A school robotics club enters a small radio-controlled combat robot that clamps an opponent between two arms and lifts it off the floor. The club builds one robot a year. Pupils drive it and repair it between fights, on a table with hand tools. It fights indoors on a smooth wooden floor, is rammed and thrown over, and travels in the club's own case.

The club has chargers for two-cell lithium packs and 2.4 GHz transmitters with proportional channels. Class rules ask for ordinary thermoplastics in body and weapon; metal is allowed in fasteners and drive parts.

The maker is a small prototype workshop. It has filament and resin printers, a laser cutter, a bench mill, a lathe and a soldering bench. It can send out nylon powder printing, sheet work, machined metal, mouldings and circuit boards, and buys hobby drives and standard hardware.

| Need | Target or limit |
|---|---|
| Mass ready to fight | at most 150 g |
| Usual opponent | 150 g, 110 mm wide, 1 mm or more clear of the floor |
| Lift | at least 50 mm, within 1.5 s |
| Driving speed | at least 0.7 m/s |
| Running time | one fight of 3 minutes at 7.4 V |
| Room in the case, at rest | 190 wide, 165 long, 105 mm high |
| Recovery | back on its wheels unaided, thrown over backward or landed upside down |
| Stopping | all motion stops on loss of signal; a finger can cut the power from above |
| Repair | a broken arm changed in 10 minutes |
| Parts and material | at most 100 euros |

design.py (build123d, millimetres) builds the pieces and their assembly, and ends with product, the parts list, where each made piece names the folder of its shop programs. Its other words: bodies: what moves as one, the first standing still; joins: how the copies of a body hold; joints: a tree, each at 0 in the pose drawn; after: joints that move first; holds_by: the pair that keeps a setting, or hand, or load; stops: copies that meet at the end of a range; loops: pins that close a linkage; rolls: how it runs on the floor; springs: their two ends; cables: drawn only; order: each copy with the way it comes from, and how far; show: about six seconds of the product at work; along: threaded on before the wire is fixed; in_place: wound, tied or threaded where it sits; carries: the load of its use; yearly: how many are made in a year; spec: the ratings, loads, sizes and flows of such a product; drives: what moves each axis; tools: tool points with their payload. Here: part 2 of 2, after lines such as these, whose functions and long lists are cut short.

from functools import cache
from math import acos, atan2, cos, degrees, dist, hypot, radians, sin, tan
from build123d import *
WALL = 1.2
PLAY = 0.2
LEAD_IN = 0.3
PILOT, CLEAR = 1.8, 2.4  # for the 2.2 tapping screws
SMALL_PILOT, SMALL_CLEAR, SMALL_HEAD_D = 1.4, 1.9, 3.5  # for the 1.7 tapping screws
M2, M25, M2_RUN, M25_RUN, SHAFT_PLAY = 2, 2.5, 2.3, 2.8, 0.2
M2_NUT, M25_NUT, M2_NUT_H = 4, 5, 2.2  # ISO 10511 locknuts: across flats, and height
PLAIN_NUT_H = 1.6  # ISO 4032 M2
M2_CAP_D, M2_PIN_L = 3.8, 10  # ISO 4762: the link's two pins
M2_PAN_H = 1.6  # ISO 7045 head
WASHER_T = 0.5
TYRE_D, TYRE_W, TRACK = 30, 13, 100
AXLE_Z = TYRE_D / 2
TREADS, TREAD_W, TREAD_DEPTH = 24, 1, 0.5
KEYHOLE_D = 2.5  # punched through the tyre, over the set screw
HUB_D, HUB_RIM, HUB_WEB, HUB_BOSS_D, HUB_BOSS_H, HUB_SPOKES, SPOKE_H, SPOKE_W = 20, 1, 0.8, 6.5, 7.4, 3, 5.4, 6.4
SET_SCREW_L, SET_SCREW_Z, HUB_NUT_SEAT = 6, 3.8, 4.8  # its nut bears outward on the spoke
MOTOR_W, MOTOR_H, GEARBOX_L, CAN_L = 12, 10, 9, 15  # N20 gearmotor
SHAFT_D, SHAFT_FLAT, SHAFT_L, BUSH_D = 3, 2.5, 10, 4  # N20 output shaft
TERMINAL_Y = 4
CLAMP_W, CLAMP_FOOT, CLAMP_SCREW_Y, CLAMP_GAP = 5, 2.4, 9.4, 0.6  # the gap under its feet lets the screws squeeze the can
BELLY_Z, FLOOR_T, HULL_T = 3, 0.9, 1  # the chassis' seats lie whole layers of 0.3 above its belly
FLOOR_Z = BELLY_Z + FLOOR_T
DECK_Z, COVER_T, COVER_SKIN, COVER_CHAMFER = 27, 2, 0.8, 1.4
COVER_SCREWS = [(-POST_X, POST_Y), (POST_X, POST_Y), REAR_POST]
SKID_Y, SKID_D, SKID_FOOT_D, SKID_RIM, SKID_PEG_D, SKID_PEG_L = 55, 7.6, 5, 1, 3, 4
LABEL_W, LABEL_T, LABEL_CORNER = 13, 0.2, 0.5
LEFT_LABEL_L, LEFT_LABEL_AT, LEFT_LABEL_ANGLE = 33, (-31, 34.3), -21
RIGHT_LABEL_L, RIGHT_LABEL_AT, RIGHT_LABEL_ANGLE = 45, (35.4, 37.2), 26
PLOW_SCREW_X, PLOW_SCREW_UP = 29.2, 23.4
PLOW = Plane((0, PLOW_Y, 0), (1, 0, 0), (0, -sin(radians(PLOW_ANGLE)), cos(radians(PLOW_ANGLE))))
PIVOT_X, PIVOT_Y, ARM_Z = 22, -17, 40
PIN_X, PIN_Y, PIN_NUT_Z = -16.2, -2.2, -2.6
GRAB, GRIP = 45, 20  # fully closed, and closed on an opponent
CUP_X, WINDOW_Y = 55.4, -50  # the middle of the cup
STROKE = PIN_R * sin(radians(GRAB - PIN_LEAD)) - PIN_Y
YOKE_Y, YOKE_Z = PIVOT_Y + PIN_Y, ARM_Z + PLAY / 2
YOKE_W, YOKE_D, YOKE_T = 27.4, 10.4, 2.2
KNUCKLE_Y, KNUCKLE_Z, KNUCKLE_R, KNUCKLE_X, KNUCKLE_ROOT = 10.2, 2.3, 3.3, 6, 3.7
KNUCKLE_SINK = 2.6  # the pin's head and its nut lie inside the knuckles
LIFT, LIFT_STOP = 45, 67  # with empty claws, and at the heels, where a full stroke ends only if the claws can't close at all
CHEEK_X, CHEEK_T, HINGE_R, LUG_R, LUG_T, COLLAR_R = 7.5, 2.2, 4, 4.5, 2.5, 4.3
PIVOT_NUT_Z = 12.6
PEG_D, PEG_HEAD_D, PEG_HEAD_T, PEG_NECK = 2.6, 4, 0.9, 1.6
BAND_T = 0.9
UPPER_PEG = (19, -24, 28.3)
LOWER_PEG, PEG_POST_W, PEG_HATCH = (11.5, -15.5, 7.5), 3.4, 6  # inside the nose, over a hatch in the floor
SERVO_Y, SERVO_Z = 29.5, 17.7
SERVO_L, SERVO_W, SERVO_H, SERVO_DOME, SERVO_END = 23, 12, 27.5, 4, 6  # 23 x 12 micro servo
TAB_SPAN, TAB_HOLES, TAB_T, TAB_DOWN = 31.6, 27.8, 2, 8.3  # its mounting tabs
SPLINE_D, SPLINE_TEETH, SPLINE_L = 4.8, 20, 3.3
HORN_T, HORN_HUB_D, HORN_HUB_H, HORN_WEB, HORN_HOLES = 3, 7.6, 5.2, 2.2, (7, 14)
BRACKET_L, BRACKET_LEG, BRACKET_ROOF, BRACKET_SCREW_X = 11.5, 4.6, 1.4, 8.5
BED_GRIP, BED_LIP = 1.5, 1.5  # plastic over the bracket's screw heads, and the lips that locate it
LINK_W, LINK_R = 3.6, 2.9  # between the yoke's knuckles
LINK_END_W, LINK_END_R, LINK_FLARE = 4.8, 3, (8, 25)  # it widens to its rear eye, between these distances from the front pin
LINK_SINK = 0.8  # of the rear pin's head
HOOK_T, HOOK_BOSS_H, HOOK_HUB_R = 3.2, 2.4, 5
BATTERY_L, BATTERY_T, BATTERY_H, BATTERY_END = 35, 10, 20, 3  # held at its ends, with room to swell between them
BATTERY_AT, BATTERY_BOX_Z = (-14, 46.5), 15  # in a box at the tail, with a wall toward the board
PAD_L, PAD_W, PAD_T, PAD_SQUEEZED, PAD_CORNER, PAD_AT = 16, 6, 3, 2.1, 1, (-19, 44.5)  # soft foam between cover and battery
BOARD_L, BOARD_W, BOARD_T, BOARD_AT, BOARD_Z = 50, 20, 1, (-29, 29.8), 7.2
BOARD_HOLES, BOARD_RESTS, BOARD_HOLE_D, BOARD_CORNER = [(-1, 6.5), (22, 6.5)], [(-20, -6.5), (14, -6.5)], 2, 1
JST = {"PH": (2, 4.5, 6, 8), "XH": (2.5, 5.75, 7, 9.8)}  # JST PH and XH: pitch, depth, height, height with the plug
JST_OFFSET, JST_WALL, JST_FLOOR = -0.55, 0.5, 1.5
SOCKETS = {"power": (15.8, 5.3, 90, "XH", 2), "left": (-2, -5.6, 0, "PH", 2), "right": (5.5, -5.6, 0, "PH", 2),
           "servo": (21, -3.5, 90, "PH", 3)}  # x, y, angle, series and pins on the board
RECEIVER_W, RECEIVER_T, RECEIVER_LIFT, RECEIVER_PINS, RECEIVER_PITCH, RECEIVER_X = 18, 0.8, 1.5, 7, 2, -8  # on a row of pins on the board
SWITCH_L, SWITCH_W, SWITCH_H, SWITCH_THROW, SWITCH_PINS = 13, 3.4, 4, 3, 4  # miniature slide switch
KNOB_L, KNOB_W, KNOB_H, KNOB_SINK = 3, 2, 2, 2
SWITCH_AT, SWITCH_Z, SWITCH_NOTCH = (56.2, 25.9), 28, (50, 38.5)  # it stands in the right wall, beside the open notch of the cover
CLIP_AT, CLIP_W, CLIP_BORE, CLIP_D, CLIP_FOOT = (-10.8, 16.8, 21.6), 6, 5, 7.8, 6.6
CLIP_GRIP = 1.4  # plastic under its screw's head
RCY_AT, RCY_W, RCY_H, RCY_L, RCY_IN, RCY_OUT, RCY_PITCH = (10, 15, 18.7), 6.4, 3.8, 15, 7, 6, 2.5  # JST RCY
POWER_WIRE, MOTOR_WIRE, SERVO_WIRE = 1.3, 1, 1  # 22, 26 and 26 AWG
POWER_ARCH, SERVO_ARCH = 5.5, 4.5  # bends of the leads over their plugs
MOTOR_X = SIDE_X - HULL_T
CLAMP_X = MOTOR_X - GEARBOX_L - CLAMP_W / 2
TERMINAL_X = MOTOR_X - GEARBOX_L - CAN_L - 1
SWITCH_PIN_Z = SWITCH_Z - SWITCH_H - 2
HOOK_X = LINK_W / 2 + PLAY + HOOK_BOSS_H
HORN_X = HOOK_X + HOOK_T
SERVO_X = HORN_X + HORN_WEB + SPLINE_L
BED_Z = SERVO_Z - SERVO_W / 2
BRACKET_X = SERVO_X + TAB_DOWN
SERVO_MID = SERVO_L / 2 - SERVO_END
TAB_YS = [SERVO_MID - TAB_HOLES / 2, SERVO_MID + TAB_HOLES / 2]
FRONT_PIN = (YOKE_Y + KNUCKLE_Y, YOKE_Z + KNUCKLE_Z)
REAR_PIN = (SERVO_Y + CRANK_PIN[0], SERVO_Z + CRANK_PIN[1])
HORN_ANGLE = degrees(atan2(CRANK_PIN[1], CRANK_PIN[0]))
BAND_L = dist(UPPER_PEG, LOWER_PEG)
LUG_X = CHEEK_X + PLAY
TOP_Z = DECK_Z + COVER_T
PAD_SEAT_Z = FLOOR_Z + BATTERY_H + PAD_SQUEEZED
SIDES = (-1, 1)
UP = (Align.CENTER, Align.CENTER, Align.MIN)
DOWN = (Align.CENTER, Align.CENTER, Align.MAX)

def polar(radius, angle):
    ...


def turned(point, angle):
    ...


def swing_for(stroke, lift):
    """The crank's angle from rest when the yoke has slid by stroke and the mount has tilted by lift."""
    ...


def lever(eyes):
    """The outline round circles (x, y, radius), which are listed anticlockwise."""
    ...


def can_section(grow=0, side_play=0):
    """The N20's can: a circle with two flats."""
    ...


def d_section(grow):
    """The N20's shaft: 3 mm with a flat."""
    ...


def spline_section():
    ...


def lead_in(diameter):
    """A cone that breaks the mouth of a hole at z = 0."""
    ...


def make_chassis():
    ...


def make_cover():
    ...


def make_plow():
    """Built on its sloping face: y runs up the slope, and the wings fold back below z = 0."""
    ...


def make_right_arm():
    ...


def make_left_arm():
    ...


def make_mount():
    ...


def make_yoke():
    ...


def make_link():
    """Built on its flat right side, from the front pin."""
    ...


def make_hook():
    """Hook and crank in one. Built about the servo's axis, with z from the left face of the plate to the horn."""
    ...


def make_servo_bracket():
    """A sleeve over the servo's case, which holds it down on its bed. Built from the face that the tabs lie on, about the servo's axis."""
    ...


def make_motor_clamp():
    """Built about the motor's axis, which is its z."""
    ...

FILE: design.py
def make_hub():
    with BuildPart() as hub:
        Cylinder(HUB_D / 2, TYRE_W, align=UP)
        chamfer(hub.edges().filter_by(GeomType.CIRCLE), LEAD_IN)
        with Locations((0, 0, HUB_WEB)):
            Cylinder(HUB_D / 2 - HUB_RIM, TYRE_W, align=UP, mode=Mode.SUBTRACT)
        Cylinder(HUB_BOSS_D / 2, HUB_BOSS_H, align=UP)
        with PolarLocations(HUB_D / 4, HUB_SPOKES, start_angle=90):
            Box(HUB_D / 2 - HUB_RIM, HUB_RIM, SPOKE_H, align=UP)
        # One spoke is thick, for the set screw over the shaft's flat
        Box(SPOKE_W, HUB_D / 2 - HUB_RIM + LEAD_IN, SET_SCREW_Z + SPOKE_W / 2, align=(Align.CENTER, Align.MIN, Align.MIN))
        extrude(d_section(SHAFT_PLAY / 2), TYRE_W, mode=Mode.SUBTRACT)
        with Locations(Rot(180, 0, 0)):
            add(lead_in(SHAFT_D + SHAFT_PLAY), mode=Mode.SUBTRACT)
        with Locations(Pos(0, HUB_D / 2, SET_SCREW_Z) * Rot(-90, 0, 0)):
            Hole(M2_RUN / 2, HUB_D / 2)
        # Slot for the screw's nut, open to the outer face
        with BuildSketch(Plane.XZ.offset(-HUB_NUT_SEAT)):
            with Locations((0, SET_SCREW_Z)):
                RegularPolygon((M2_NUT + PLAY) / 2, 6, major_radius=False, rotation=30)
                Rectangle(M2_NUT + PLAY, TYRE_W, align=(Align.CENTER, Align.MIN))
        extrude(amount=PLAIN_NUT_H + PLAY, mode=Mode.SUBTRACT)
    return hub.part


def make_skid():
    with BuildPart() as skid:
        Cone(SKID_FOOT_D / 2, SKID_D / 2, BELLY_Z - SKID_RIM, align=UP)
        with Locations((0, 0, BELLY_Z)):
            Cylinder(SKID_D / 2, SKID_RIM, align=DOWN)
            Cylinder(SKID_PEG_D / 2, SKID_PEG_L - 2 * PLAY, align=UP)
        chamfer(skid.edges().sort_by(Axis.Z)[-1], LEAD_IN)
    return skid.part


def make_wire_clip():
    """Built about the axis of the wires, which is its z."""
    with BuildPart() as clip:
        with BuildSketch():
            Circle(CLIP_D / 2)
            Rectangle(CLIP_W, CLIP_FOOT, align=(Align.CENTER, Align.MAX))
            Circle(CLIP_BORE / 2, mode=Mode.SUBTRACT)
            Rectangle(WALL, CLIP_D, align=(Align.CENTER, Align.MIN), mode=Mode.SUBTRACT)
        extrude(amount=CLIP_W / 2, both=True)
        with Locations(Pos(0, CLIP_D / 2) * Rot(-90, 0, 0)):
            CounterBoreHole(SMALL_CLEAR / 2, SMALL_HEAD_D / 2, CLIP_D / 2 + CLIP_FOOT - CLIP_GRIP)
    return clip.part


def flat_strip(length, width, thickness, corner):
    with BuildPart() as strip:
        with BuildSketch():
            RectangleRounded(length, width, corner)
        extrude(amount=thickness)
    return strip.part


def make_left_label():
    return flat_strip(LEFT_LABEL_L, LABEL_W, LABEL_T, LABEL_CORNER)


def make_right_label():
    return flat_strip(RIGHT_LABEL_L, LABEL_W, LABEL_T, LABEL_CORNER)


def make_battery_pad():
    return flat_strip(PAD_L, PAD_W, PAD_T, PAD_CORNER)


def make_board():
    with BuildPart() as board:
        with BuildSketch():
            RectangleRounded(BOARD_L, BOARD_W, BOARD_CORNER)
            with Locations(BOARD_HOLES):
                Circle(BOARD_HOLE_D / 2, mode=Mode.SUBTRACT)
        extrude(amount=BOARD_T)
    return board.part


# Bought parts


def make_tyre():
    row = TYRE_W / 3
    with BuildPart() as tyre:
        Cylinder(TYRE_D / 2, TYRE_W, align=UP)
        fillet(tyre.edges().filter_by(GeomType.CIRCLE), 1)
        Hole(HUB_D / 2 + 0.03)
        for k in range(3):  # three rows of tread, the middle one staggered
            with Locations((0, 0, k * row)):
                with PolarLocations(TYRE_D / 2, TREADS, start_angle=k * 180 / TREADS):
                    Box(2 * TREAD_DEPTH, TREAD_W, row, align=UP, mode=Mode.SUBTRACT)
        with Locations(Pos(0, 0, SET_SCREW_Z) * Rot(-90, 0, 0)):
            Cylinder(KEYHOLE_D / 2, TYRE_D, align=UP, mode=Mode.SUBTRACT)
    return tyre.part


def make_gearmotor():
    with BuildPart() as motor:
        # Open gearbox: three plates, two pillars and the stacks of spur gears between them, without their teeth
        with Locations([(0, 0, -z) for z in (0, GEARBOX_L / 2 - 0.5, GEARBOX_L - 1)]):
            Box(MOTOR_W, MOTOR_H, 1, align=DOWN)
        with Locations([(s * 4.5, s * 3.5) for s in SIDES]):
            Cylinder(1.1, GEARBOX_L, align=DOWN)
        with Locations([(s * 2.6, -s * 1.7) for s in SIDES]):
            Cylinder(3, GEARBOX_L, align=DOWN)
        extrude(Plane.XY.offset(-GEARBOX_L) * can_section(), -CAN_L)
        Cylinder(BUSH_D / 2, 0.7, align=UP)
        with Locations((0, 0, 0.7)):
            Hole(SHAFT_D / 2 + 0.02, GEARBOX_L / 2 + 0.8)
        with Locations([(s * TERMINAL_Y, 0, -GEARBOX_L - CAN_L) for s in SIDES]):
            Box(0.4, 1.5, 1.6, align=DOWN)
    return motor.part


def make_motor_shaft():
    with BuildPart() as shaft:
        with Locations((0, 0, SHAFT_L)):
            Cylinder(SHAFT_D / 2, SHAFT_L + GEARBOX_L / 2, align=DOWN)
        with Locations((0, SHAFT_FLAT - SHAFT_D / 2, 2)):
            Box(SHAFT_D, SHAFT_D, SHAFT_L, align=(Align.CENTER, Align.MIN, Align.MIN), mode=Mode.SUBTRACT)
    return shaft.part


def make_servo():
    with BuildPart() as servo:
        with BuildSketch(Plane.XY.offset(-SERVO_DOME)):
            with Locations((SERVO_MID, 0)):
                RectangleRounded(SERVO_L, SERVO_W, 1)
        extrude(amount=SERVO_DOME - SERVO_H)
        with BuildSketch():
            Circle(SERVO_W / 2 - 0.2)
            with Locations((SERVO_END, 0)):
                Circle(2.8)
        extrude(amount=-SERVO_DOME)
        with BuildSketch(Plane.XY.offset(-TAB_DOWN)):
            with Locations((SERVO_MID, 0)):
                RectangleRounded(TAB_SPAN, SERVO_W, 1)
            with Locations([(x, 0) for x in TAB_YS]):
                Circle(CLEAR / 2, mode=Mode.SUBTRACT)
        extrude(amount=TAB_T)
        Hole(SPLINE_D / 2 + 0.02, 6.1)
    return servo.part


def make_servo_shaft():
    with BuildPart() as shaft:
        extrude(spline_section(), SPLINE_L)
        Cylinder(SPLINE_D / 2, 6, align=DOWN)
        with Locations((0, 0, SPLINE_L)):
            Hole(1, 5)
    return shaft.part


def make_horn():
    with BuildPart() as horn:
        extrude(lever([(0, 0, HORN_HUB_D / 2), (HORN_HOLES[-1], 0, 2.4)]), HORN_T)
        Cylinder(HORN_HUB_D / 2, HORN_HUB_H, align=UP)
        extrude(Plane.XY.offset(HORN_WEB) * spline_section(), HORN_HUB_H, mode=Mode.SUBTRACT)
        Hole(1.1)
        with Locations([(x, 0) for x in HORN_HOLES]):
            Hole(1)
    return horn.part


def make_rubber_band():
    """As it sits, stretched over its two pegs."""
    with BuildPart() as band:
        with BuildSketch():
            SlotCenterToCenter(BAND_L, PEG_D + 2 * BAND_T)
            SlotCenterToCenter(BAND_L, PEG_D, mode=Mode.SUBTRACT)
        extrude(amount=BAND_T / 2, both=True)
    return band.part


def make_battery():
    with BuildPart() as battery:
        Box(BATTERY_L, BATTERY_T, BATTERY_H, align=UP)
        fillet(battery.edges().filter_by(Axis.X), 1)
    return battery.part


def make_receiver():
    """Built about the middle of its row of pins, on the face of the board that carries it."""
    with BuildPart() as receiver:
        Box(RECEIVER_PITCH, RECEIVER_PINS * RECEIVER_PITCH, RECEIVER_LIFT, align=UP)
        with Locations((0.75 * RECEIVER_PITCH - RECEIVER_W / 2, 0)):
            Box(RECEIVER_W / 2, RECEIVER_W / 2, 2 * RECEIVER_LIFT + RECEIVER_T, align=UP)  # chips on both faces
            with Locations((0, 0, RECEIVER_LIFT)):
                Box(RECEIVER_W, RECEIVER_W, RECEIVER_T, align=UP)
    return receiver.part


def make_switch():
    with BuildPart() as switch:
        Box(SWITCH_W, SWITCH_L, SWITCH_H, align=DOWN)
        fillet(switch.edges().filter_by(Axis.Z), LEAD_IN)
        Box(KNOB_W + PLAY / 2, KNOB_L + SWITCH_THROW, KNOB_SINK + 0.05, align=DOWN, mode=Mode.SUBTRACT)
        with Locations([(0, s * SWITCH_PINS / 2, -SWITCH_H) for s in SIDES]):
            Box(0.4, 1.2, 3, align=DOWN)
    return switch.part


def make_switch_knob():
    with BuildPart() as knob:
        with Locations((0, 0, -KNOB_SINK)):
            Box(KNOB_W, KNOB_L, KNOB_SINK + KNOB_H, align=UP)
        chamfer(knob.edges().group_by(Axis.Z)[-1], LEAD_IN)
    return knob.part


def make_battery_socket():
    with BuildPart() as socket:
        Box(RCY_L, RCY_W, RCY_H, align=(Align.MIN, Align.CENTER, Align.CENTER))
        fillet(socket.edges().filter_by(Axis.X), 0.6)
        Box(RCY_IN, RCY_W - 1.4, RCY_H - 1.2, align=(Align.MIN, Align.CENTER, Align.CENTER), mode=Mode.SUBTRACT)
    return socket.part


def make_battery_plug():
    with BuildPart() as plug:
        with Locations((RCY_IN, 0)):
            Box(RCY_IN + RCY_OUT, RCY_W - 1.4, RCY_H - 1.2, align=(Align.MAX, Align.CENTER, Align.CENTER))
    return plug.part


def jst_socket(name):
    series, pins = SOCKETS[name][3:]
    pitch, depth, height, _ = JST[series]
    with BuildPart() as socket:
        with Locations((0, JST_OFFSET)):
            Box((pins + 1) * pitch, depth, height, align=UP)
            with Locations((0, 0, JST_FLOOR)):
                Box((pins + 1) * pitch - 2 * JST_WALL, depth - 2 * JST_WALL, height, align=UP, mode=Mode.SUBTRACT)
                Box(pitch / 2 + PLAY, depth, height, align=(Align.CENTER, Align.MIN, Align.MIN), mode=Mode.SUBTRACT)  # keyway
    return socket.part


def jst_plug(name):
    series, pins = SOCKETS[name][3:]
    pitch, depth, _, top = JST[series]
    with BuildPart() as plug:
        with Locations((0, JST_OFFSET, JST_FLOOR)):
            Box((pins + 1) * pitch - 2 * JST_WALL, depth - 2 * JST_WALL, top - JST_FLOOR, align=UP)
            Box(pitch / 2, depth / 2, top - JST_FLOOR, align=(Align.CENTER, Align.MIN, Align.MIN))  # key
        with Locations((0, JST_OFFSET, top)):
            Box((pins + 1) * pitch, depth - 2 * JST_WALL, 2 * JST_WALL, align=DOWN)  # grip
    return plug.part


def cap_screw(d, length, head_d, key):
    with BuildPart() as screw:
        Cylinder(head_d / 2, d, align=UP)
        fillet(screw.edges().sort_by(Axis.Z)[-1], d / 6)
        Cylinder(d / 2, length, align=DOWN)
        chamfer(screw.edges().sort_by(Axis.Z)[0], d / 8)
        with BuildSketch(Plane.XY.offset(d)):
            RegularPolygon(key / 2, 6, major_radius=False)
        extrude(amount=-0.55 * d, mode=Mode.SUBTRACT)
    return screw.part


def pan_screw(d, length, head_d, head_h, point):
    with BuildPart() as screw:
        Cylinder(head_d / 2, head_h, align=UP)
        fillet(screw.edges().sort_by(Axis.Z)[-1], head_h / 2)
        Cylinder(d / 2, length - point, align=DOWN)
        with Locations((0, 0, -length)):
            Cone(max(d / 2 - point, d / 10), d / 2, point, align=UP)
        with Locations([Pos(0, 0, head_h) * Rot(0, 0, angle) for angle in (0, 90)]):
            Box(d, d / 4, head_h / 2, align=DOWN, mode=Mode.SUBTRACT)
    return screw.part


def lock_nut(d, flats, hexagon_h, height):
    with BuildPart() as nut:
        with BuildSketch():
            RegularPolygon(flats / 2, 6, major_radius=False)
        extrude(amount=hexagon_h)
        Cylinder(0.47 * flats, height, align=UP)
        Hole(d / 2)
    return nut.part


def make_set_screw():
    with BuildPart() as screw:
        Cylinder(M2 / 2, SET_SCREW_L, align=DOWN)
        chamfer(screw.edges().sort_by(Axis.Z)[0], M2 / 8)
        with BuildSketch():
            RegularPolygon(0.45, 6, major_radius=False)
        extrude(amount=-1.2, mode=Mode.SUBTRACT)
    return screw.part


def make_plain_nut():
    with BuildPart() as nut:
        with BuildSketch():
            RegularPolygon(M2_NUT / 2, 6, major_radius=False, rotation=30)
        extrude(amount=PLAIN_NUT_H)
        Hole(M2 / 2)
    return nut.part


def make_washer():
    with BuildPart() as washer:
        Cylinder(3, WASHER_T, align=UP)
        Hole(1.35)
    return washer.part


def across(x, y, z, way=1, angle=0):
    """A place whose z points to the right (or to the left), and whose x points to the rear, turned up by angle."""
    return Plane((x, y, z), (0, *polar(1, angle)), (way, 0, 0)).location


def on_board(name):
    x, y, angle, _, _ = SOCKETS[name]
    return Pos(BOARD_AT[0] + x, BOARD_AT[1] + y, BOARD_Z + BOARD_T) * Rot(0, 0, angle)


def sided(point, side):
    return [side * point[0], *point[1:]]


def band_place(side):
    upper, lower = Vector(sided(UPPER_PEG, side)), Vector(sided(LOWER_PEG, side))
    return Plane((upper + lower) / 2, upper - lower, (upper - lower).cross(Vector(0, 1, 0)).cross(upper - lower)).location


if __name__ == "__main__":
    tyre, hub, gearmotor, motor_shaft, clamp = make_tyre(), make_hub(), make_gearmotor(), make_motor_shaft(), make_motor_clamp()
    band, washer = make_rubber_band(), make_washer()
    tapping, long_tapping = (pan_screw(2.2, length, 4.2, 1.8, 1.76) for length in (6.5, 8))
    small_tapping, horn_screw, link_pin = pan_screw(1.7, 5, 3.2, 1.4, 1.36), pan_screw(2, 5, 4, M2_PAN_H, 0.24), cap_screw(2, M2_PIN_L, M2_CAP_D, 1.5)
    pivot_screw, pin_screw = cap_screw(2.5, 18, 4.5, 2), cap_screw(2.5, 10, 4.5, 2)
    nut, small_nut = lock_nut(2.5, M25_NUT, 2, 2.75), lock_nut(2, M2_NUT, 1.6, M2_NUT_H)
    motor_socket, motor_plug, set_screw, plain_nut = jst_socket("left"), jst_plug("left"), make_set_screw(), make_plain_nut()
    wheels = [across(s * (TRACK - TYRE_W) / 2, 0, AXLE_Z, s, 90 + 90 * s) for s in SIDES]
    motors = [across(s * MOTOR_X, 0, AXLE_Z, s, 90 + 90 * s) for s in SIDES]
    pivots = [Pos(s * PIVOT_X, PIVOT_Y) for s in SIDES]
    pins = [Pos(s * (PIVOT_X + PIN_X), YOKE_Y) for s in SIDES]
    pivot_z, pin_z = ARM_Z + PLAY / 2, YOKE_Z + YOKE_T + PLAY / 2
    horn_at = across(HORN_X, SERVO_Y, SERVO_Z, 1, HORN_ANGLE)
    link_angle = degrees(atan2(REAR_PIN[1] - FRONT_PIN[1], REAR_PIN[0] - FRONT_PIN[0]))
    assembly = Compound(children=[
        Location() * make_chassis(),  # Chassis-1
        Pos(0, 0, DECK_Z) * make_cover(),  # Cover-1
        PLOW.location * make_plow(),  # Plow-1
        Pos(0, SKID_Y) * make_skid(),  # Tail skid-1
        Pos(*LEFT_LABEL_AT, TOP_Z) * Rot(0, 0, LEFT_LABEL_ANGLE) * make_left_label(),  # Left label-1
        Pos(*RIGHT_LABEL_AT, TOP_Z) * Rot(0, 0, RIGHT_LABEL_ANGLE) * make_right_label(),  # Right label-1
        *[Pos(x, y, TOP_Z) * tapping for x, y in COVER_SCREWS],  # Cover screw
        *[PLOW.location * Pos(s * PLOW_SCREW_X, PLOW_SCREW_UP) * tapping for s in SIDES],  # Plow screw
        *[place * gearmotor for place in motors],  # Gearmotor
        *[place * motor_shaft for place in motors],  # Motor shaft
        *[across(s * CLAMP_X, 0, AXLE_Z) * clamp for s in SIDES],  # Motor clamp
        *[Pos(s * CLAMP_X, t * CLAMP_SCREW_Y, AXLE_Z + CLAMP_FOOT) * long_tapping for s in SIDES for t in SIDES],  # Clamp screw
        *[place * hub for place in wheels],  # Hub
        *[place * Pos(0, SHAFT_FLAT - SHAFT_D / 2 + SET_SCREW_L, SET_SCREW_Z) * Rot(-90, 0, 0) * set_screw for place in wheels],  # Set screw
        *[place * Pos(0, HUB_NUT_SEAT, SET_SCREW_Z) * Rot(90, 0, 0) * plain_nut for place in wheels],  # Hub nut
        *[place * tyre for place in wheels],  # Tyre
        Pos(BRACKET_X, SERVO_Y, SERVO_Z) * make_servo_bracket(),  # Servo bracket-1
        *[Pos(BRACKET_X + BRACKET_SCREW_X, SERVO_Y + y, BED_Z - BED_GRIP) * Rot(180, 0, 0) * tapping for y in TAB_YS],  # Bracket screw
        across(SERVO_X, SERVO_Y, SERVO_Z, -1) * make_servo(),  # Servo-1
        across(SERVO_X, SERVO_Y, SERVO_Z, -1, HORN_ANGLE) * make_servo_shaft(),  # Servo shaft-1
        *[across(BRACKET_X - TAB_T, SERVO_Y + y, SERVO_Z, -1) * tapping for y in TAB_YS],  # Servo screw
        horn_at * make_horn(),  # Horn-1
        across(HORN_X, SERVO_Y, SERVO_Z, -1) * horn_screw,  # Horn screw-1
        *[horn_at * Pos(x, 0, M2_PAN_H - HOOK_T) * Rot(180, 0, 0) * horn_screw for x in HORN_HOLES],  # Crank screw
        across(HOOK_X, SERVO_Y, SERVO_Z) * make_hook(),  # Hook-1
        across(LINK_W / 2, *FRONT_PIN, -1, link_angle) * make_link(),  # Link-1
        across(LINK_W / 2 - LINK_END_W + LINK_SINK - PLAY, *REAR_PIN, -1) * link_pin,  # Crank pin-1
        across(KNUCKLE_SINK - KNUCKLE_X, *FRONT_PIN, -1) * link_pin,  # Yoke pin-1
        across(HOOK_X, *REAR_PIN, 1, HORN_ANGLE) * small_nut,  # Link nut-1
        across(KNUCKLE_X - KNUCKLE_SINK, *FRONT_PIN, 1, 30) * small_nut,  # Link nut-2
        Pos(0, 0, AXLE_Z) * make_mount(),  # Mount-1
        across(-LUG_X - LUG_T, 0, AXLE_Z, -1) * cap_screw(2.5, 25, 4.5, 2),  # Hinge screw-1
        across(LUG_X + LUG_T, 0, AXLE_Z, 1, 30) * nut,  # Hinge nut-1
        *[band_place(s) * band for s in SIDES],  # Rubber band
        pivots[0] * Pos(0, 0, ARM_Z) * make_left_arm(),  # Left arm-1
        pivots[1] * Pos(0, 0, ARM_Z) * make_right_arm(),  # Right arm-1
        *[place * Pos(0, 0, pivot_z) * washer for place in pivots],  # Pivot washer
        *[place * Pos(0, 0, pivot_z + WASHER_T) * pivot_screw for place in pivots],  # Pivot screw
        *[place * Pos(0, 0, AXLE_Z + PIVOT_NUT_Z) * Rot(180, 0, 0) * nut for place in pivots],  # Pivot nut
        Pos(0, YOKE_Y, YOKE_Z) * make_yoke(),  # Yoke-1
        *[place * Pos(0, 0, pin_z) * washer for place in pins],  # Slot washer
        *[place * Pos(0, 0, pin_z + WASHER_T) * pin_screw for place in pins],  # Slot screw
        *[place * Pos(0, 0, ARM_Z + PIN_NUT_Z) * Rot(180, 0, 30) * nut for place in pins],  # Slot nut
        Pos(*BOARD_AT, BOARD_Z) * make_board(),  # Control board-1
        *[Pos(BOARD_AT[0] + x, BOARD_AT[1] + y, BOARD_Z + BOARD_T) * small_tapping for x, y in BOARD_HOLES],  # Board screw
        on_board("power") * jst_socket("power"),  # Power socket-1
        on_board("power") * jst_plug("power"),  # Power plug-1
        *[on_board(name) * motor_socket for name in ("left", "right")],  # Motor socket
        *[on_board(name) * motor_plug for name in ("left", "right")],  # Motor plug
        on_board("servo") * jst_socket("servo"),  # Servo socket-1
        on_board("servo") * jst_plug("servo"),  # Servo plug-1
        Pos(BOARD_AT[0] + RECEIVER_X, BOARD_AT[1], BOARD_Z + BOARD_T) * make_receiver(),  # Receiver-1
        Pos(*BATTERY_AT, FLOOR_Z) * make_battery(),  # Battery-1
        Pos(*PAD_AT, PAD_SEAT_Z - PAD_T) * make_battery_pad(),  # Battery pad-1
        Pos(*RCY_AT) * make_battery_socket(),  # Battery socket-1
        Pos(*RCY_AT) * make_battery_plug(),  # Battery plug-1
        across(*CLIP_AT) * make_wire_clip(),  # Wire clip-1
        Pos(*CLIP_AT[:2], CLIP_AT[2] - CLIP_FOOT + CLIP_GRIP) * small_tapping,  # Clip screw-1
        Pos(*SWITCH_AT, SWITCH_Z) * make_switch(),  # Power switch-1
        Pos(SWITCH_AT[0], SWITCH_AT[1] + SWITCH_THROW / 2, SWITCH_Z) * make_switch_knob(),  # Switch knob-1
    ])

GREEN, YELLOW = "#3fa86f plastic", "#f0dc28 plastic"
RED, BLACK = "#b02830", "black"
GEARMOTOR = "N20 gear motor 6 V 0.67 A, 50:1"
SERVO = "coreless metal gear micro servo 23 x 12 x 27.5, 5 V 1.4 A, 0.45 N m"
SWITCH = "miniature slide switch SPST 3 A 30 V"
SWING = swing_for(0, LIFT_STOP)
RIGHT, LEFT, REAR, FRONT, ABOVE, BELOW = [1, 0, 0], [-1, 0, 0], [0, 1, 0], [0, -1, 0], [0, 0, 1], [0, 0, -1]
BOARD_SOCKETS = ["Power socket-1", "Motor socket-1", "Motor socket-2", "Servo socket-1"]


def both(piece):
    return [f"{piece}-1", f"{piece}-2"]


def put(copies, way=ABOVE, travel=30):
    return {"put": [copies] if isinstance(copies, str) else copies, "from": list(way), "travel": travel}


def wire(d, colour, first_way, last_way, *points):
    """A silicone wire through points of the frame. It leaves and arrives along the two ways."""
    points = [Vector(p) for p in points]
    ways = [(b - a).normalized() + (c - b).normalized() for a, b, c in zip(points, points[1:], points[2:])]
    ways = [Vector(first_way), *ways, Vector(last_way)]
    return {"d": d, "finish": f"{colour} rubber", "through": [["frame", list(p), list(way.normalized())] for p, way in zip(points, ways)]}


def plug_pin(name, k):
    series, pins = SOCKETS[name][3:]
    pitch, _, _, top = JST[series]
    return (on_board(name) * Pos((k - (pins - 1) / 2) * pitch, JST_OFFSET, top)).position


def arch(name, k, radius):
    """Half a circle from the right, down into a plug."""
    x, y, z = plug_pin(name, k)
    return [(x + radius + dx, y, z + dz) for dx, dz in (polar(radius, angle) for angle in range(0, 181, 45))]


def battery_lead(k, colour):
    """From the end of the pack, in a slack loop through the clip, and under the mount's sweep to its plug."""
    x, y, s = BATTERY_AT[0] - BATTERY_L / 2, CLIP_AT[1], 1 - 2 * k
    return wire(POWER_WIRE, colour, LEFT, RIGHT, (x, BATTERY_AT[1] - s, 22), (x - 8 + s, 39, 23.3), (-38 + s, 27, 24.6), (-31 + s / 2, y + 1.6 + s * 0.7, 24.7),
                (-21, y + s * 0.7, 24), (CLIP_AT[0], y + s * 0.7, CLIP_AT[2]), (-3.5, y - 0.9 + s, 18.7), (RCY_AT[0] - RCY_OUT, RCY_AT[1] + s * RCY_PITCH / 2, RCY_AT[2]))

def under_servo(k):
    """Along the floor under the servo, and up to the power plug."""
    y = plug_pin("power", k).Y
    return [(37, y, 5.6), (20, y, 5.4), (9, y, 5.4), (4.3, y, 5.6), (-0.3, y, 7.5), (-2.2, y, 12.3), *arch("power", k, POWER_ARCH)]


def service_loop(side):
    """Over the gearbox and round the front of the motor to its far terminal."""
    return [(side * x, y, z) for x, y, z in [(34.4, 5, 23), (35, -4, 21.8), (34.3, -11, 19), (28.5, -14.3, 16.5), (20.5, -13, 15.3), (16.3, -8.8, AXLE_Z),
                                              (TERMINAL_X, -TERMINAL_Y, AXLE_Z)]]


def servo_lead(k, colour):
    """Forward from the case, under the battery's socket, and up to the board behind the mount's sweep."""
    x, z, y = SERVO_X + SERVO_H - 2.2, SERVO_Z + 1.2 * (1 - k), plug_pin("servo", k).Y
    return wire(SERVO_WIRE, colour, FRONT, BELOW, (x, SERVO_Y - SERVO_END, z), (x - 1.5, 18.3, z - 1.2), (x - 7, 15.5, z - 4), (20, 15, z - 8), (10, 15.5, z - 10.3),
                (3.6, 19.5 + k, z - 10.3), (1.6, y - 0.9, 11.8), *arch("servo", k, SERVO_ARCH))


def printed(folder, finish=GREEN, material="PLA"):
    return {"folder": folder, "material": material, "finish": finish}


def bright(name):
    return {"bought": name, "finish": "stainless steel"}


def connector(name, grams, finish="white plastic"):
    return {"bought": name, "material": "PA6", "finish": finish, "grams": grams}


def tapped(start, end):
    return {"male": False, "d": 2, "pitch": 0.4, "from": start, "to": end}


product = {
    "name": "150 g grab-and-lift combat robot",
    "yearly": 1,
    "pieces": {
        "Chassis": printed("chassis", material="PETG"),
        "Cover": printed("cover"),
        "Plow": printed("plow"),
        "Tail skid": printed("skid"),
        "Motor clamp": printed("motor_clamp", material="PETG"),
        "Hub": printed("hub", "black plastic"),
        "Servo bracket": printed("servo_bracket", material="PETG"),
        "Hook": printed("hook", YELLOW),
        "Link": printed("link"),
        "Mount": printed("mount"),
        "Left arm": printed("left_arm"),
        "Right arm": printed("right_arm"),
        "Yoke": printed("yoke"),
        "Wire clip": printed("wire_clip", YELLOW),
        "Left label": {"folder": "left_label", "material": "PET", "finish": "white plastic"},
        "Right label": {"folder": "right_label", "material": "PET", "finish": "white plastic"},
        "Battery pad": {"folder": "battery_pad", "material": "foam", "finish": "black foam"},
        "Control board": {"folder": "board", "material": "FR4"},
        "Tyre": {"bought": "foam rubber tyre 30 x 13, bore 20", "material": "foam", "finish": "black rubber", "grams": 1.4},
        "Gearmotor": {"bought": GEARMOTOR, "finish": "steel", "grams": 8.8},
        "Motor shaft": {"bought": GEARMOTOR, "finish": "steel", "grams": 0.7},
        "Servo": {"bought": SERVO, "finish": "black plastic", "grams": 17.2},
        "Servo shaft": {"bought": SERVO, "finish": "brass", "grams": 0.8, "threads": [tapped([0, 0, SPLINE_L], [0, 0, SPLINE_L - 5])]},
        "Horn": {"bought": "aluminium servo horn 20T, holes M2, black anodised", "material": "aluminium 6061-T6", "finish": "#1c1c1c paint", "grams": 0.9,
                 "threads": [tapped([x, 0, 0], [x, 0, HORN_T]) for x in HORN_HOLES]},
        "Rubber band": {"bought": "latex elastic band 1/4 inch, 6 oz", "material": "rubber NR", "finish": "#c2a53a rubber", "grams": 0.04},
        "Battery": {"bought": "LiPo battery 2S 7.4 V 180 mAh 25C with protection board", "finish": "black plastic", "grams": 13},
        "Receiver": {"bought": "2.4 GHz receiver 7.4 V with two brushed speed controllers 1.8 A, servo output, failsafe and low-pack cut-off",
                     "finish": "black plastic", "grams": 1.7},
        "Power switch": {"bought": SWITCH, "finish": "#3a86c8 plastic", "grams": 0.6},
        "Switch knob": {"bought": SWITCH, "finish": "#2a5f9a plastic", "grams": 0.05},
        "Battery socket": connector("JST RCY socket 2 pin 3 A", 0.4, "#c0303c plastic"),
        "Battery plug": connector("JST RCY plug 2 pin 3 A", 0.3, "#c0303c plastic"),
        "Power socket": connector("JST XH header B2B-XH-A 3 A", 0.2),
        "Power plug": connector("JST XH plug XHP-2 3 A", 0.2),
        "Motor socket": connector("JST PH header B2B-PH-K", 0.1),
        "Motor plug": connector("JST PH plug PHR-2", 0.1),
        "Servo socket": connector("JST PH header B3B-PH-K", 0.15),
        "Servo plug": connector("JST PH plug PHR-3", 0.15),
        **dict.fromkeys(["Cover screw", "Plow screw", "Servo screw", "Bracket screw"], bright("TAPPING 2.2x6.5")),
        **dict.fromkeys(["Clip screw", "Board screw"], bright("TAPPING 1.7x5")),
        **dict.fromkeys(["Horn screw", "Crank screw"], {"bought": "ISO7045 M2x5", "finish": "blackened steel"}),
        **dict.fromkeys(["Crank pin", "Yoke pin"], bright(f"ISO4762 M2x{M2_PIN_L}")),
        **dict.fromkeys(["Hinge nut", "Pivot nut", "Slot nut"], bright("ISO10511 M2.5")),
        **dict.fromkeys(["Pivot washer", "Slot washer"], bright("ISO7089 M2.5")),
        "Set screw": {"bought": "ISO4026 M2x6"},
        "Hub nut": bright("ISO4032 M2"),
        "Clamp screw": bright("TAPPING 2.2x8"),
        "Link nut": bright("ISO10511 M2"),
        "Hinge screw": bright("ISO4762 M2.5x25"),
        "Pivot screw": bright("ISO4762 M2.5x18"),
        "Slot screw": bright("ISO4762 M2.5x10"),
    },
    "bodies": {
        "frame": ["Chassis-1"],
        "left wheel": ["Motor shaft-1", "Hub-1", "Hub nut-1", "Set screw-1", "Tyre-1"],
        "right wheel": ["Motor shaft-2", "Hub-2", "Hub nut-2", "Set screw-2", "Tyre-2"],
        "crank": ["Servo shaft-1", "Horn-1", "Horn screw-1", "Hook-1", *both("Crank screw"), "Crank pin-1", "Link nut-1"],
        "link": ["Link-1"],
        "mount": ["Mount-1", *both("Pivot screw"), *both("Pivot washer"), *both("Pivot nut")],
        "yoke": ["Yoke-1", "Yoke pin-1", "Link nut-2"],
        "left arm": ["Left arm-1", "Slot screw-1", "Slot washer-1", "Slot nut-1"],
        "right arm": ["Right arm-1", "Slot screw-2", "Slot washer-2", "Slot nut-2"],
        "knob": ["Switch knob-1"],
    },
    "joins": [
        ["Tail skid-1", "Chassis-1", "glue"], ["Battery socket-1", "Chassis-1", "snap"],
        # The switch is bedded in its cradle with epoxy
        ["Power switch-1", "Chassis-1", "glue"],
        # Labels and pad are self-adhesive
        *[[copy, "Cover-1", "glue"] for copy in ("Left label-1", "Right label-1", "Battery pad-1")],
        *[[f"Tyre-{k}", f"Hub-{k}", "glue"] for k in (1, 2)],
        *[[socket, "Control board-1", "solder"] for socket in BOARD_SOCKETS + ["Receiver-1"]],
        # The plugs are held by their contacts and friction latches, and pull out by hand
        *[[socket.replace("socket", "plug"), socket, "press"] for socket in BOARD_SOCKETS + ["Battery socket-1"]],
        # The nuts are pressed into hexagon pockets, which keep them from turning
        *[[nut, "Mount-1", "press"] for nut in both("Pivot nut")],
        ["Slot nut-1", "Left arm-1", "press"], ["Slot nut-2", "Right arm-1", "press"], ["Link nut-1", "Hook-1", "press"], ["Link nut-2", "Yoke-1", "press"],
    ],
    "joints": [
        {"name": "left wheel", "type": "hinge", "on": "frame", "moves": "left wheel", "at": [-MOTOR_X, 0, AXLE_Z], "axis": RIGHT},
        {"name": "right wheel", "type": "hinge", "on": "frame", "moves": "right wheel", "at": [MOTOR_X, 0, AXLE_Z], "axis": RIGHT},
        {"name": "hook", "type": "hinge", "on": "frame", "moves": "crank", "at": [SERVO_X, SERVO_Y, SERVO_Z], "axis": LEFT, "range": [0, SWING]},
        {"name": "link", "type": "hinge", "on": "crank", "moves": "link", "at": [0, *REAR_PIN], "axis": RIGHT},
        # The lift begins wherever the claws meet the opponent, or else at their stop, so the wider the opponent, the higher it ends
        {"name": "lift", "type": "hinge", "on": "frame", "moves": "mount", "at": [0, 0, AXLE_Z], "axis": LEFT, "range": [0, LIFT_STOP], "after": {"grab": 0}},
        {"name": "grab", "type": "slide", "on": "mount", "moves": "yoke", "at": [0, YOKE_Y, YOKE_Z], "axis": REAR, "range": [0, STROKE]},
        {"name": "left arm", "type": "hinge", "on": "mount", "moves": "left arm", "at": [-PIVOT_X, PIVOT_Y, ARM_Z], "axis": ABOVE, "range": [0, GRAB]},
        {"name": "right arm", "type": "hinge", "on": "mount", "moves": "right arm", "at": [PIVOT_X, PIVOT_Y, ARM_Z], "axis": BELOW, "range": [0, GRAB]},
        {"name": "power", "type": "slide", "on": "frame", "moves": "knob", "at": [*SWITCH_AT, SWITCH_Z], "axis": FRONT, "range": [0, SWITCH_THROW],
         "holds_by": ["Switch knob-1", "Power switch-1"]},
    ],
    "loops": [
        {"between": ["link", "yoke"], "at": [0, *FRONT_PIN], "axis": RIGHT},
        *[{"between": ["yoke", arm], "type": "slot", "at": [s * (PIVOT_X + PIN_X), YOKE_Y, YOKE_Z + YOKE_T / 2], "axis": ABOVE, "along": RIGHT}
          for s, arm in zip(SIDES, ("left arm", "right arm"))],
    ],
    "stops": [
        {"joint": "lift", "at": 0, "between": ["Mount-1", "Chassis-1"]}, {"joint": "lift", "at": LIFT_STOP, "between": ["Mount-1", "Chassis-1"]},
        {"joint": "grab", "at": 0, "between": ["Right arm-1", "Mount-1"]}, {"joint": "grab", "at": STROKE, "between": ["Yoke-1", "Slot screw-2"]},
        {"joint": "left arm", "at": 0, "between": ["Left arm-1", "Mount-1"]}, {"joint": "right arm", "at": 0, "between": ["Right arm-1", "Mount-1"]},
    ],
    "springs": [{"copy": band, "from": ["frame", sided(LOWER_PEG, s)], "to": ["mount", sided(UPPER_PEG, s)]} for s, band in zip(SIDES, both("Rubber band"))],
    "drives": [
        {"joint": "left wheel", "by": ["Gearmotor-1", "Motor shaft-1"], "rated": 0.015, "peak": 0.06, "speed": 3000},
        {"joint": "right wheel", "by": ["Gearmotor-2", "Motor shaft-2"], "rated": 0.015, "peak": 0.06, "speed": 3000},
        {"joint": "hook", "by": ["Servo-1", "Servo shaft-1"], "rated": 0.22, "peak": 0.45, "speed": 460},
    ],
    # The load lies between the cups, where they close on an opponent of this robot's width.
    "tools": [{"on": "Mount-1", "at": [0, PIVOT_Y + turned((CUP_X, WINDOW_Y), -GRIP)[1], ARM_Z / 2], "payload_kg": 0.15}],
    "carries": [{"on": ["Left arm-1", "Right arm-1"], "newtons": 1.5}],
    "rolls": {"along": FRONT, "wheels": [["left wheel", "Tyre-1"], ["right wheel", "Tyre-2"]]},
    # Rails. VBAT: 2S pack, 7.4 V, 2.8 A with all three drives stalled; pack - RCY plug - power switch (the stop: it cuts everything) - J1 - fuse F1, 4 A.
    #        5 V: step-down converter U1 on the board, 2 A; it feeds the servo (1.4 A) and the power lamp.
    # Receiver: on the pins J5, fed from VBAT. It is sold programmed, and stops all drives when the link is lost or the pack is low.
    # Left and right motor: the receiver's two speed controllers, 1.8 A each, by J2 and J3.
    # Servo: pulses from the receiver by J4; its driver and potentiometer are inside it. The transmitter sets its end points and slows a stroke to a second.
    "cables": [
        battery_lead(0, "#e2603a"), battery_lead(1, "#5a1418"),
        wire(POWER_WIRE, RED, RIGHT, RIGHT, (RCY_AT[0] + RCY_L, RCY_AT[1] + RCY_PITCH / 2, RCY_AT[2]), (33, 17.2, 21.4), (39.6, 21.2, 22.6), (46, 25.2, 21.4),
             (SWITCH_AT[0], SWITCH_AT[1] - SWITCH_PINS / 2, SWITCH_PIN_Z)),
        wire(POWER_WIRE, RED, LEFT, BELOW, (SWITCH_AT[0], SWITCH_AT[1] + SWITCH_PINS / 2, SWITCH_PIN_Z), (48.4, 31.4, 17.2), (43.7, 32.5, 8.3), *under_servo(0)),
        wire(POWER_WIRE, BLACK, RIGHT, BELOW, (RCY_AT[0] + RCY_L, RCY_AT[1] - RCY_PITCH / 2, RCY_AT[2]), (33, 15.5, 20), (39.6, 20.7, 21), (44.5, 26, 19.8),
             (46.4, 34.6, 16.8), (45.7, 37.5, 9.6), *under_servo(1)),
        wire(MOTOR_WIRE, RED, ABOVE, REAR, plug_pin("left", 0), (-32.2, 20.2, 21.3), (-32.9, 11.9, 22.2), *service_loop(-1)),
        wire(MOTOR_WIRE, BLACK, ABOVE, FRONT, plug_pin("left", 1), (-27.1, 20, 21.7), (-19.2, 12.7, 18.3), (-TERMINAL_X, TERMINAL_Y, AXLE_Z)),
        wire(MOTOR_WIRE, "#f0cc4a", ABOVE, REAR, plug_pin("right", 0), (-20.2, 22.6, 21.7), (-12, 21.3, 19), (-3.5, 20.3, 13), (5, 21, 11.8), (12.6, 21.5, 15),
             (15, 21.2, 21), (19, 17.8, 24.5), (25.5, 16.3, 25), (32, 12.3, 25.2), *service_loop(1)),
        wire(MOTOR_WIRE, BLACK, ABOVE, RIGHT, plug_pin("right", 1), (-18.7, 23.3, 20.9), (-9.7, 21.9, 16.5), (-5.1, 18.6, 10), (3.6, 12.4, 9.9), (9.8, 8, 12.4),
             (TERMINAL_X, TERMINAL_Y, AXLE_Z)),
        *[servo_lead(k, colour) for k, colour in enumerate(["#5a3420", "#e8742c", "#f0cc4a"])],
    ],
    # The horn screw and the crank and set screws go in with thread locker. The locknuts are run up until their joints just turn freely.
    "order": [
        {"put": ["Chassis-1"]},
        put("Tail skid-1", BELOW),
        put("Plow-1", PLOW.z_dir, 30), put(both("Plow screw"), PLOW.z_dir),
        {"group": "board", "steps": [{"put": ["Control board-1"]}, put(BOARD_SOCKETS + ["Receiver-1"])]},
        put("@board"), put(both("Board screw")),
        put(["Power switch-1", "Switch knob-1"]),
        {"group": "left arm", "steps": [{"put": ["Left arm-1"]}, put("Slot nut-1", BELOW)]},
        {"group": "right arm", "steps": [{"put": ["Right arm-1"]}, put("Slot nut-2", BELOW)]},
        {"group": "yoke", "steps": [{"put": ["Yoke-1"]}, put("Link nut-2", RIGHT)]},
        {"group": "grabber", "steps": [
            {"put": ["Mount-1"]}, put(both("Pivot nut"), BELOW), put("@left arm", ABOVE, 45), put("@right arm", ABOVE, 45),
            put(both("Pivot washer")), put(both("Pivot screw")), put("@yoke"), put(both("Slot washer")), put(both("Slot screw"))]},
        put("@grabber", ABOVE, 40), put("Hinge nut-1", RIGHT, 8), put("Hinge screw-1", LEFT, 26),
        {"put": both("Rubber band"), "in_place": "opened"},
        *[put([f"Gearmotor-{k}", f"Motor shaft-{k}"], ABOVE, 40) for k in (1, 2)],
        put(both("Motor clamp")), put([f"Clamp screw-{k}" for k in range(1, 5)]),
        {"group": "crank", "steps": [
            {"put": ["Hook-1"]}, put("Link nut-1", RIGHT), put("Horn-1", RIGHT), put(both("Crank screw"), LEFT), put("Link-1", LEFT), put("Crank pin-1", LEFT)]},
        {"group": "servo", "steps": [
            {"put": ["Servo bracket-1"]}, put(["Servo-1", "Servo shaft-1"], LEFT, 40), put(both("Servo screw"), LEFT),
            put("@crank", LEFT), put("Horn screw-1", LEFT)]},
        put("@servo", ABOVE, 45), put(both("Bracket screw"), BELOW), put("Yoke pin-1", LEFT),
        put("Wire clip-1"), put("Clip screw-1"),
        put([socket.replace("socket", "plug") for socket in BOARD_SOCKETS], ABOVE, 12),
        put("Battery-1"),
        {"group": "battery connector", "steps": [{"put": ["Battery socket-1"]}, put("Battery plug-1", LEFT, 10)]},
        {"put": ["@battery connector"], "path": [[0, 0, 6], [0, -6, 0], [12, 0, 0], [0, 0, 40]]},
        *[{"group": f"wheel {k}", "steps": [{"put": [f"Hub-{k}"]}, put(f"Hub nut-{k}", way, 15), put(f"Tyre-{k}", way)]} for k, way in ((1, LEFT), (2, RIGHT))],
        put("@wheel 1", LEFT), put("@wheel 2", RIGHT), put(both("Set screw"), BELOW, 15),
        {"group": "cover", "steps": [{"put": ["Cover-1"]}, put("Battery pad-1", BELOW), put(["Left label-1", "Right label-1"])]},
        {"put": ["@cover"], "path": [[0, 0, 6], [0, 70, 0]]}, put([f"Cover screw-{k}" for k in (1, 2, 3)]),
    ],
    "show": [
        {"move": {"roll": 60}, "seconds": 1},
        {"move": {"grab": STROKE, "lift": 0}, "seconds": 1},
        {"move": {"grab": STROKE, "lift": LIFT}, "seconds": 1},
        {"move": {"grab": STROKE, "lift": LIFT, "roll": 130}, "seconds": 1},
        {"move": {"grab": STROKE, "lift": 0}, "seconds": 0.8},
        {"move": {"grab": 0, "lift": 0}, "seconds": 0.7},
        {"move": {"roll": 0}, "seconds": 1},
    ],
    "spec": {"grams": 134, "volts": 7.4, "run_hours": 0.05},
}
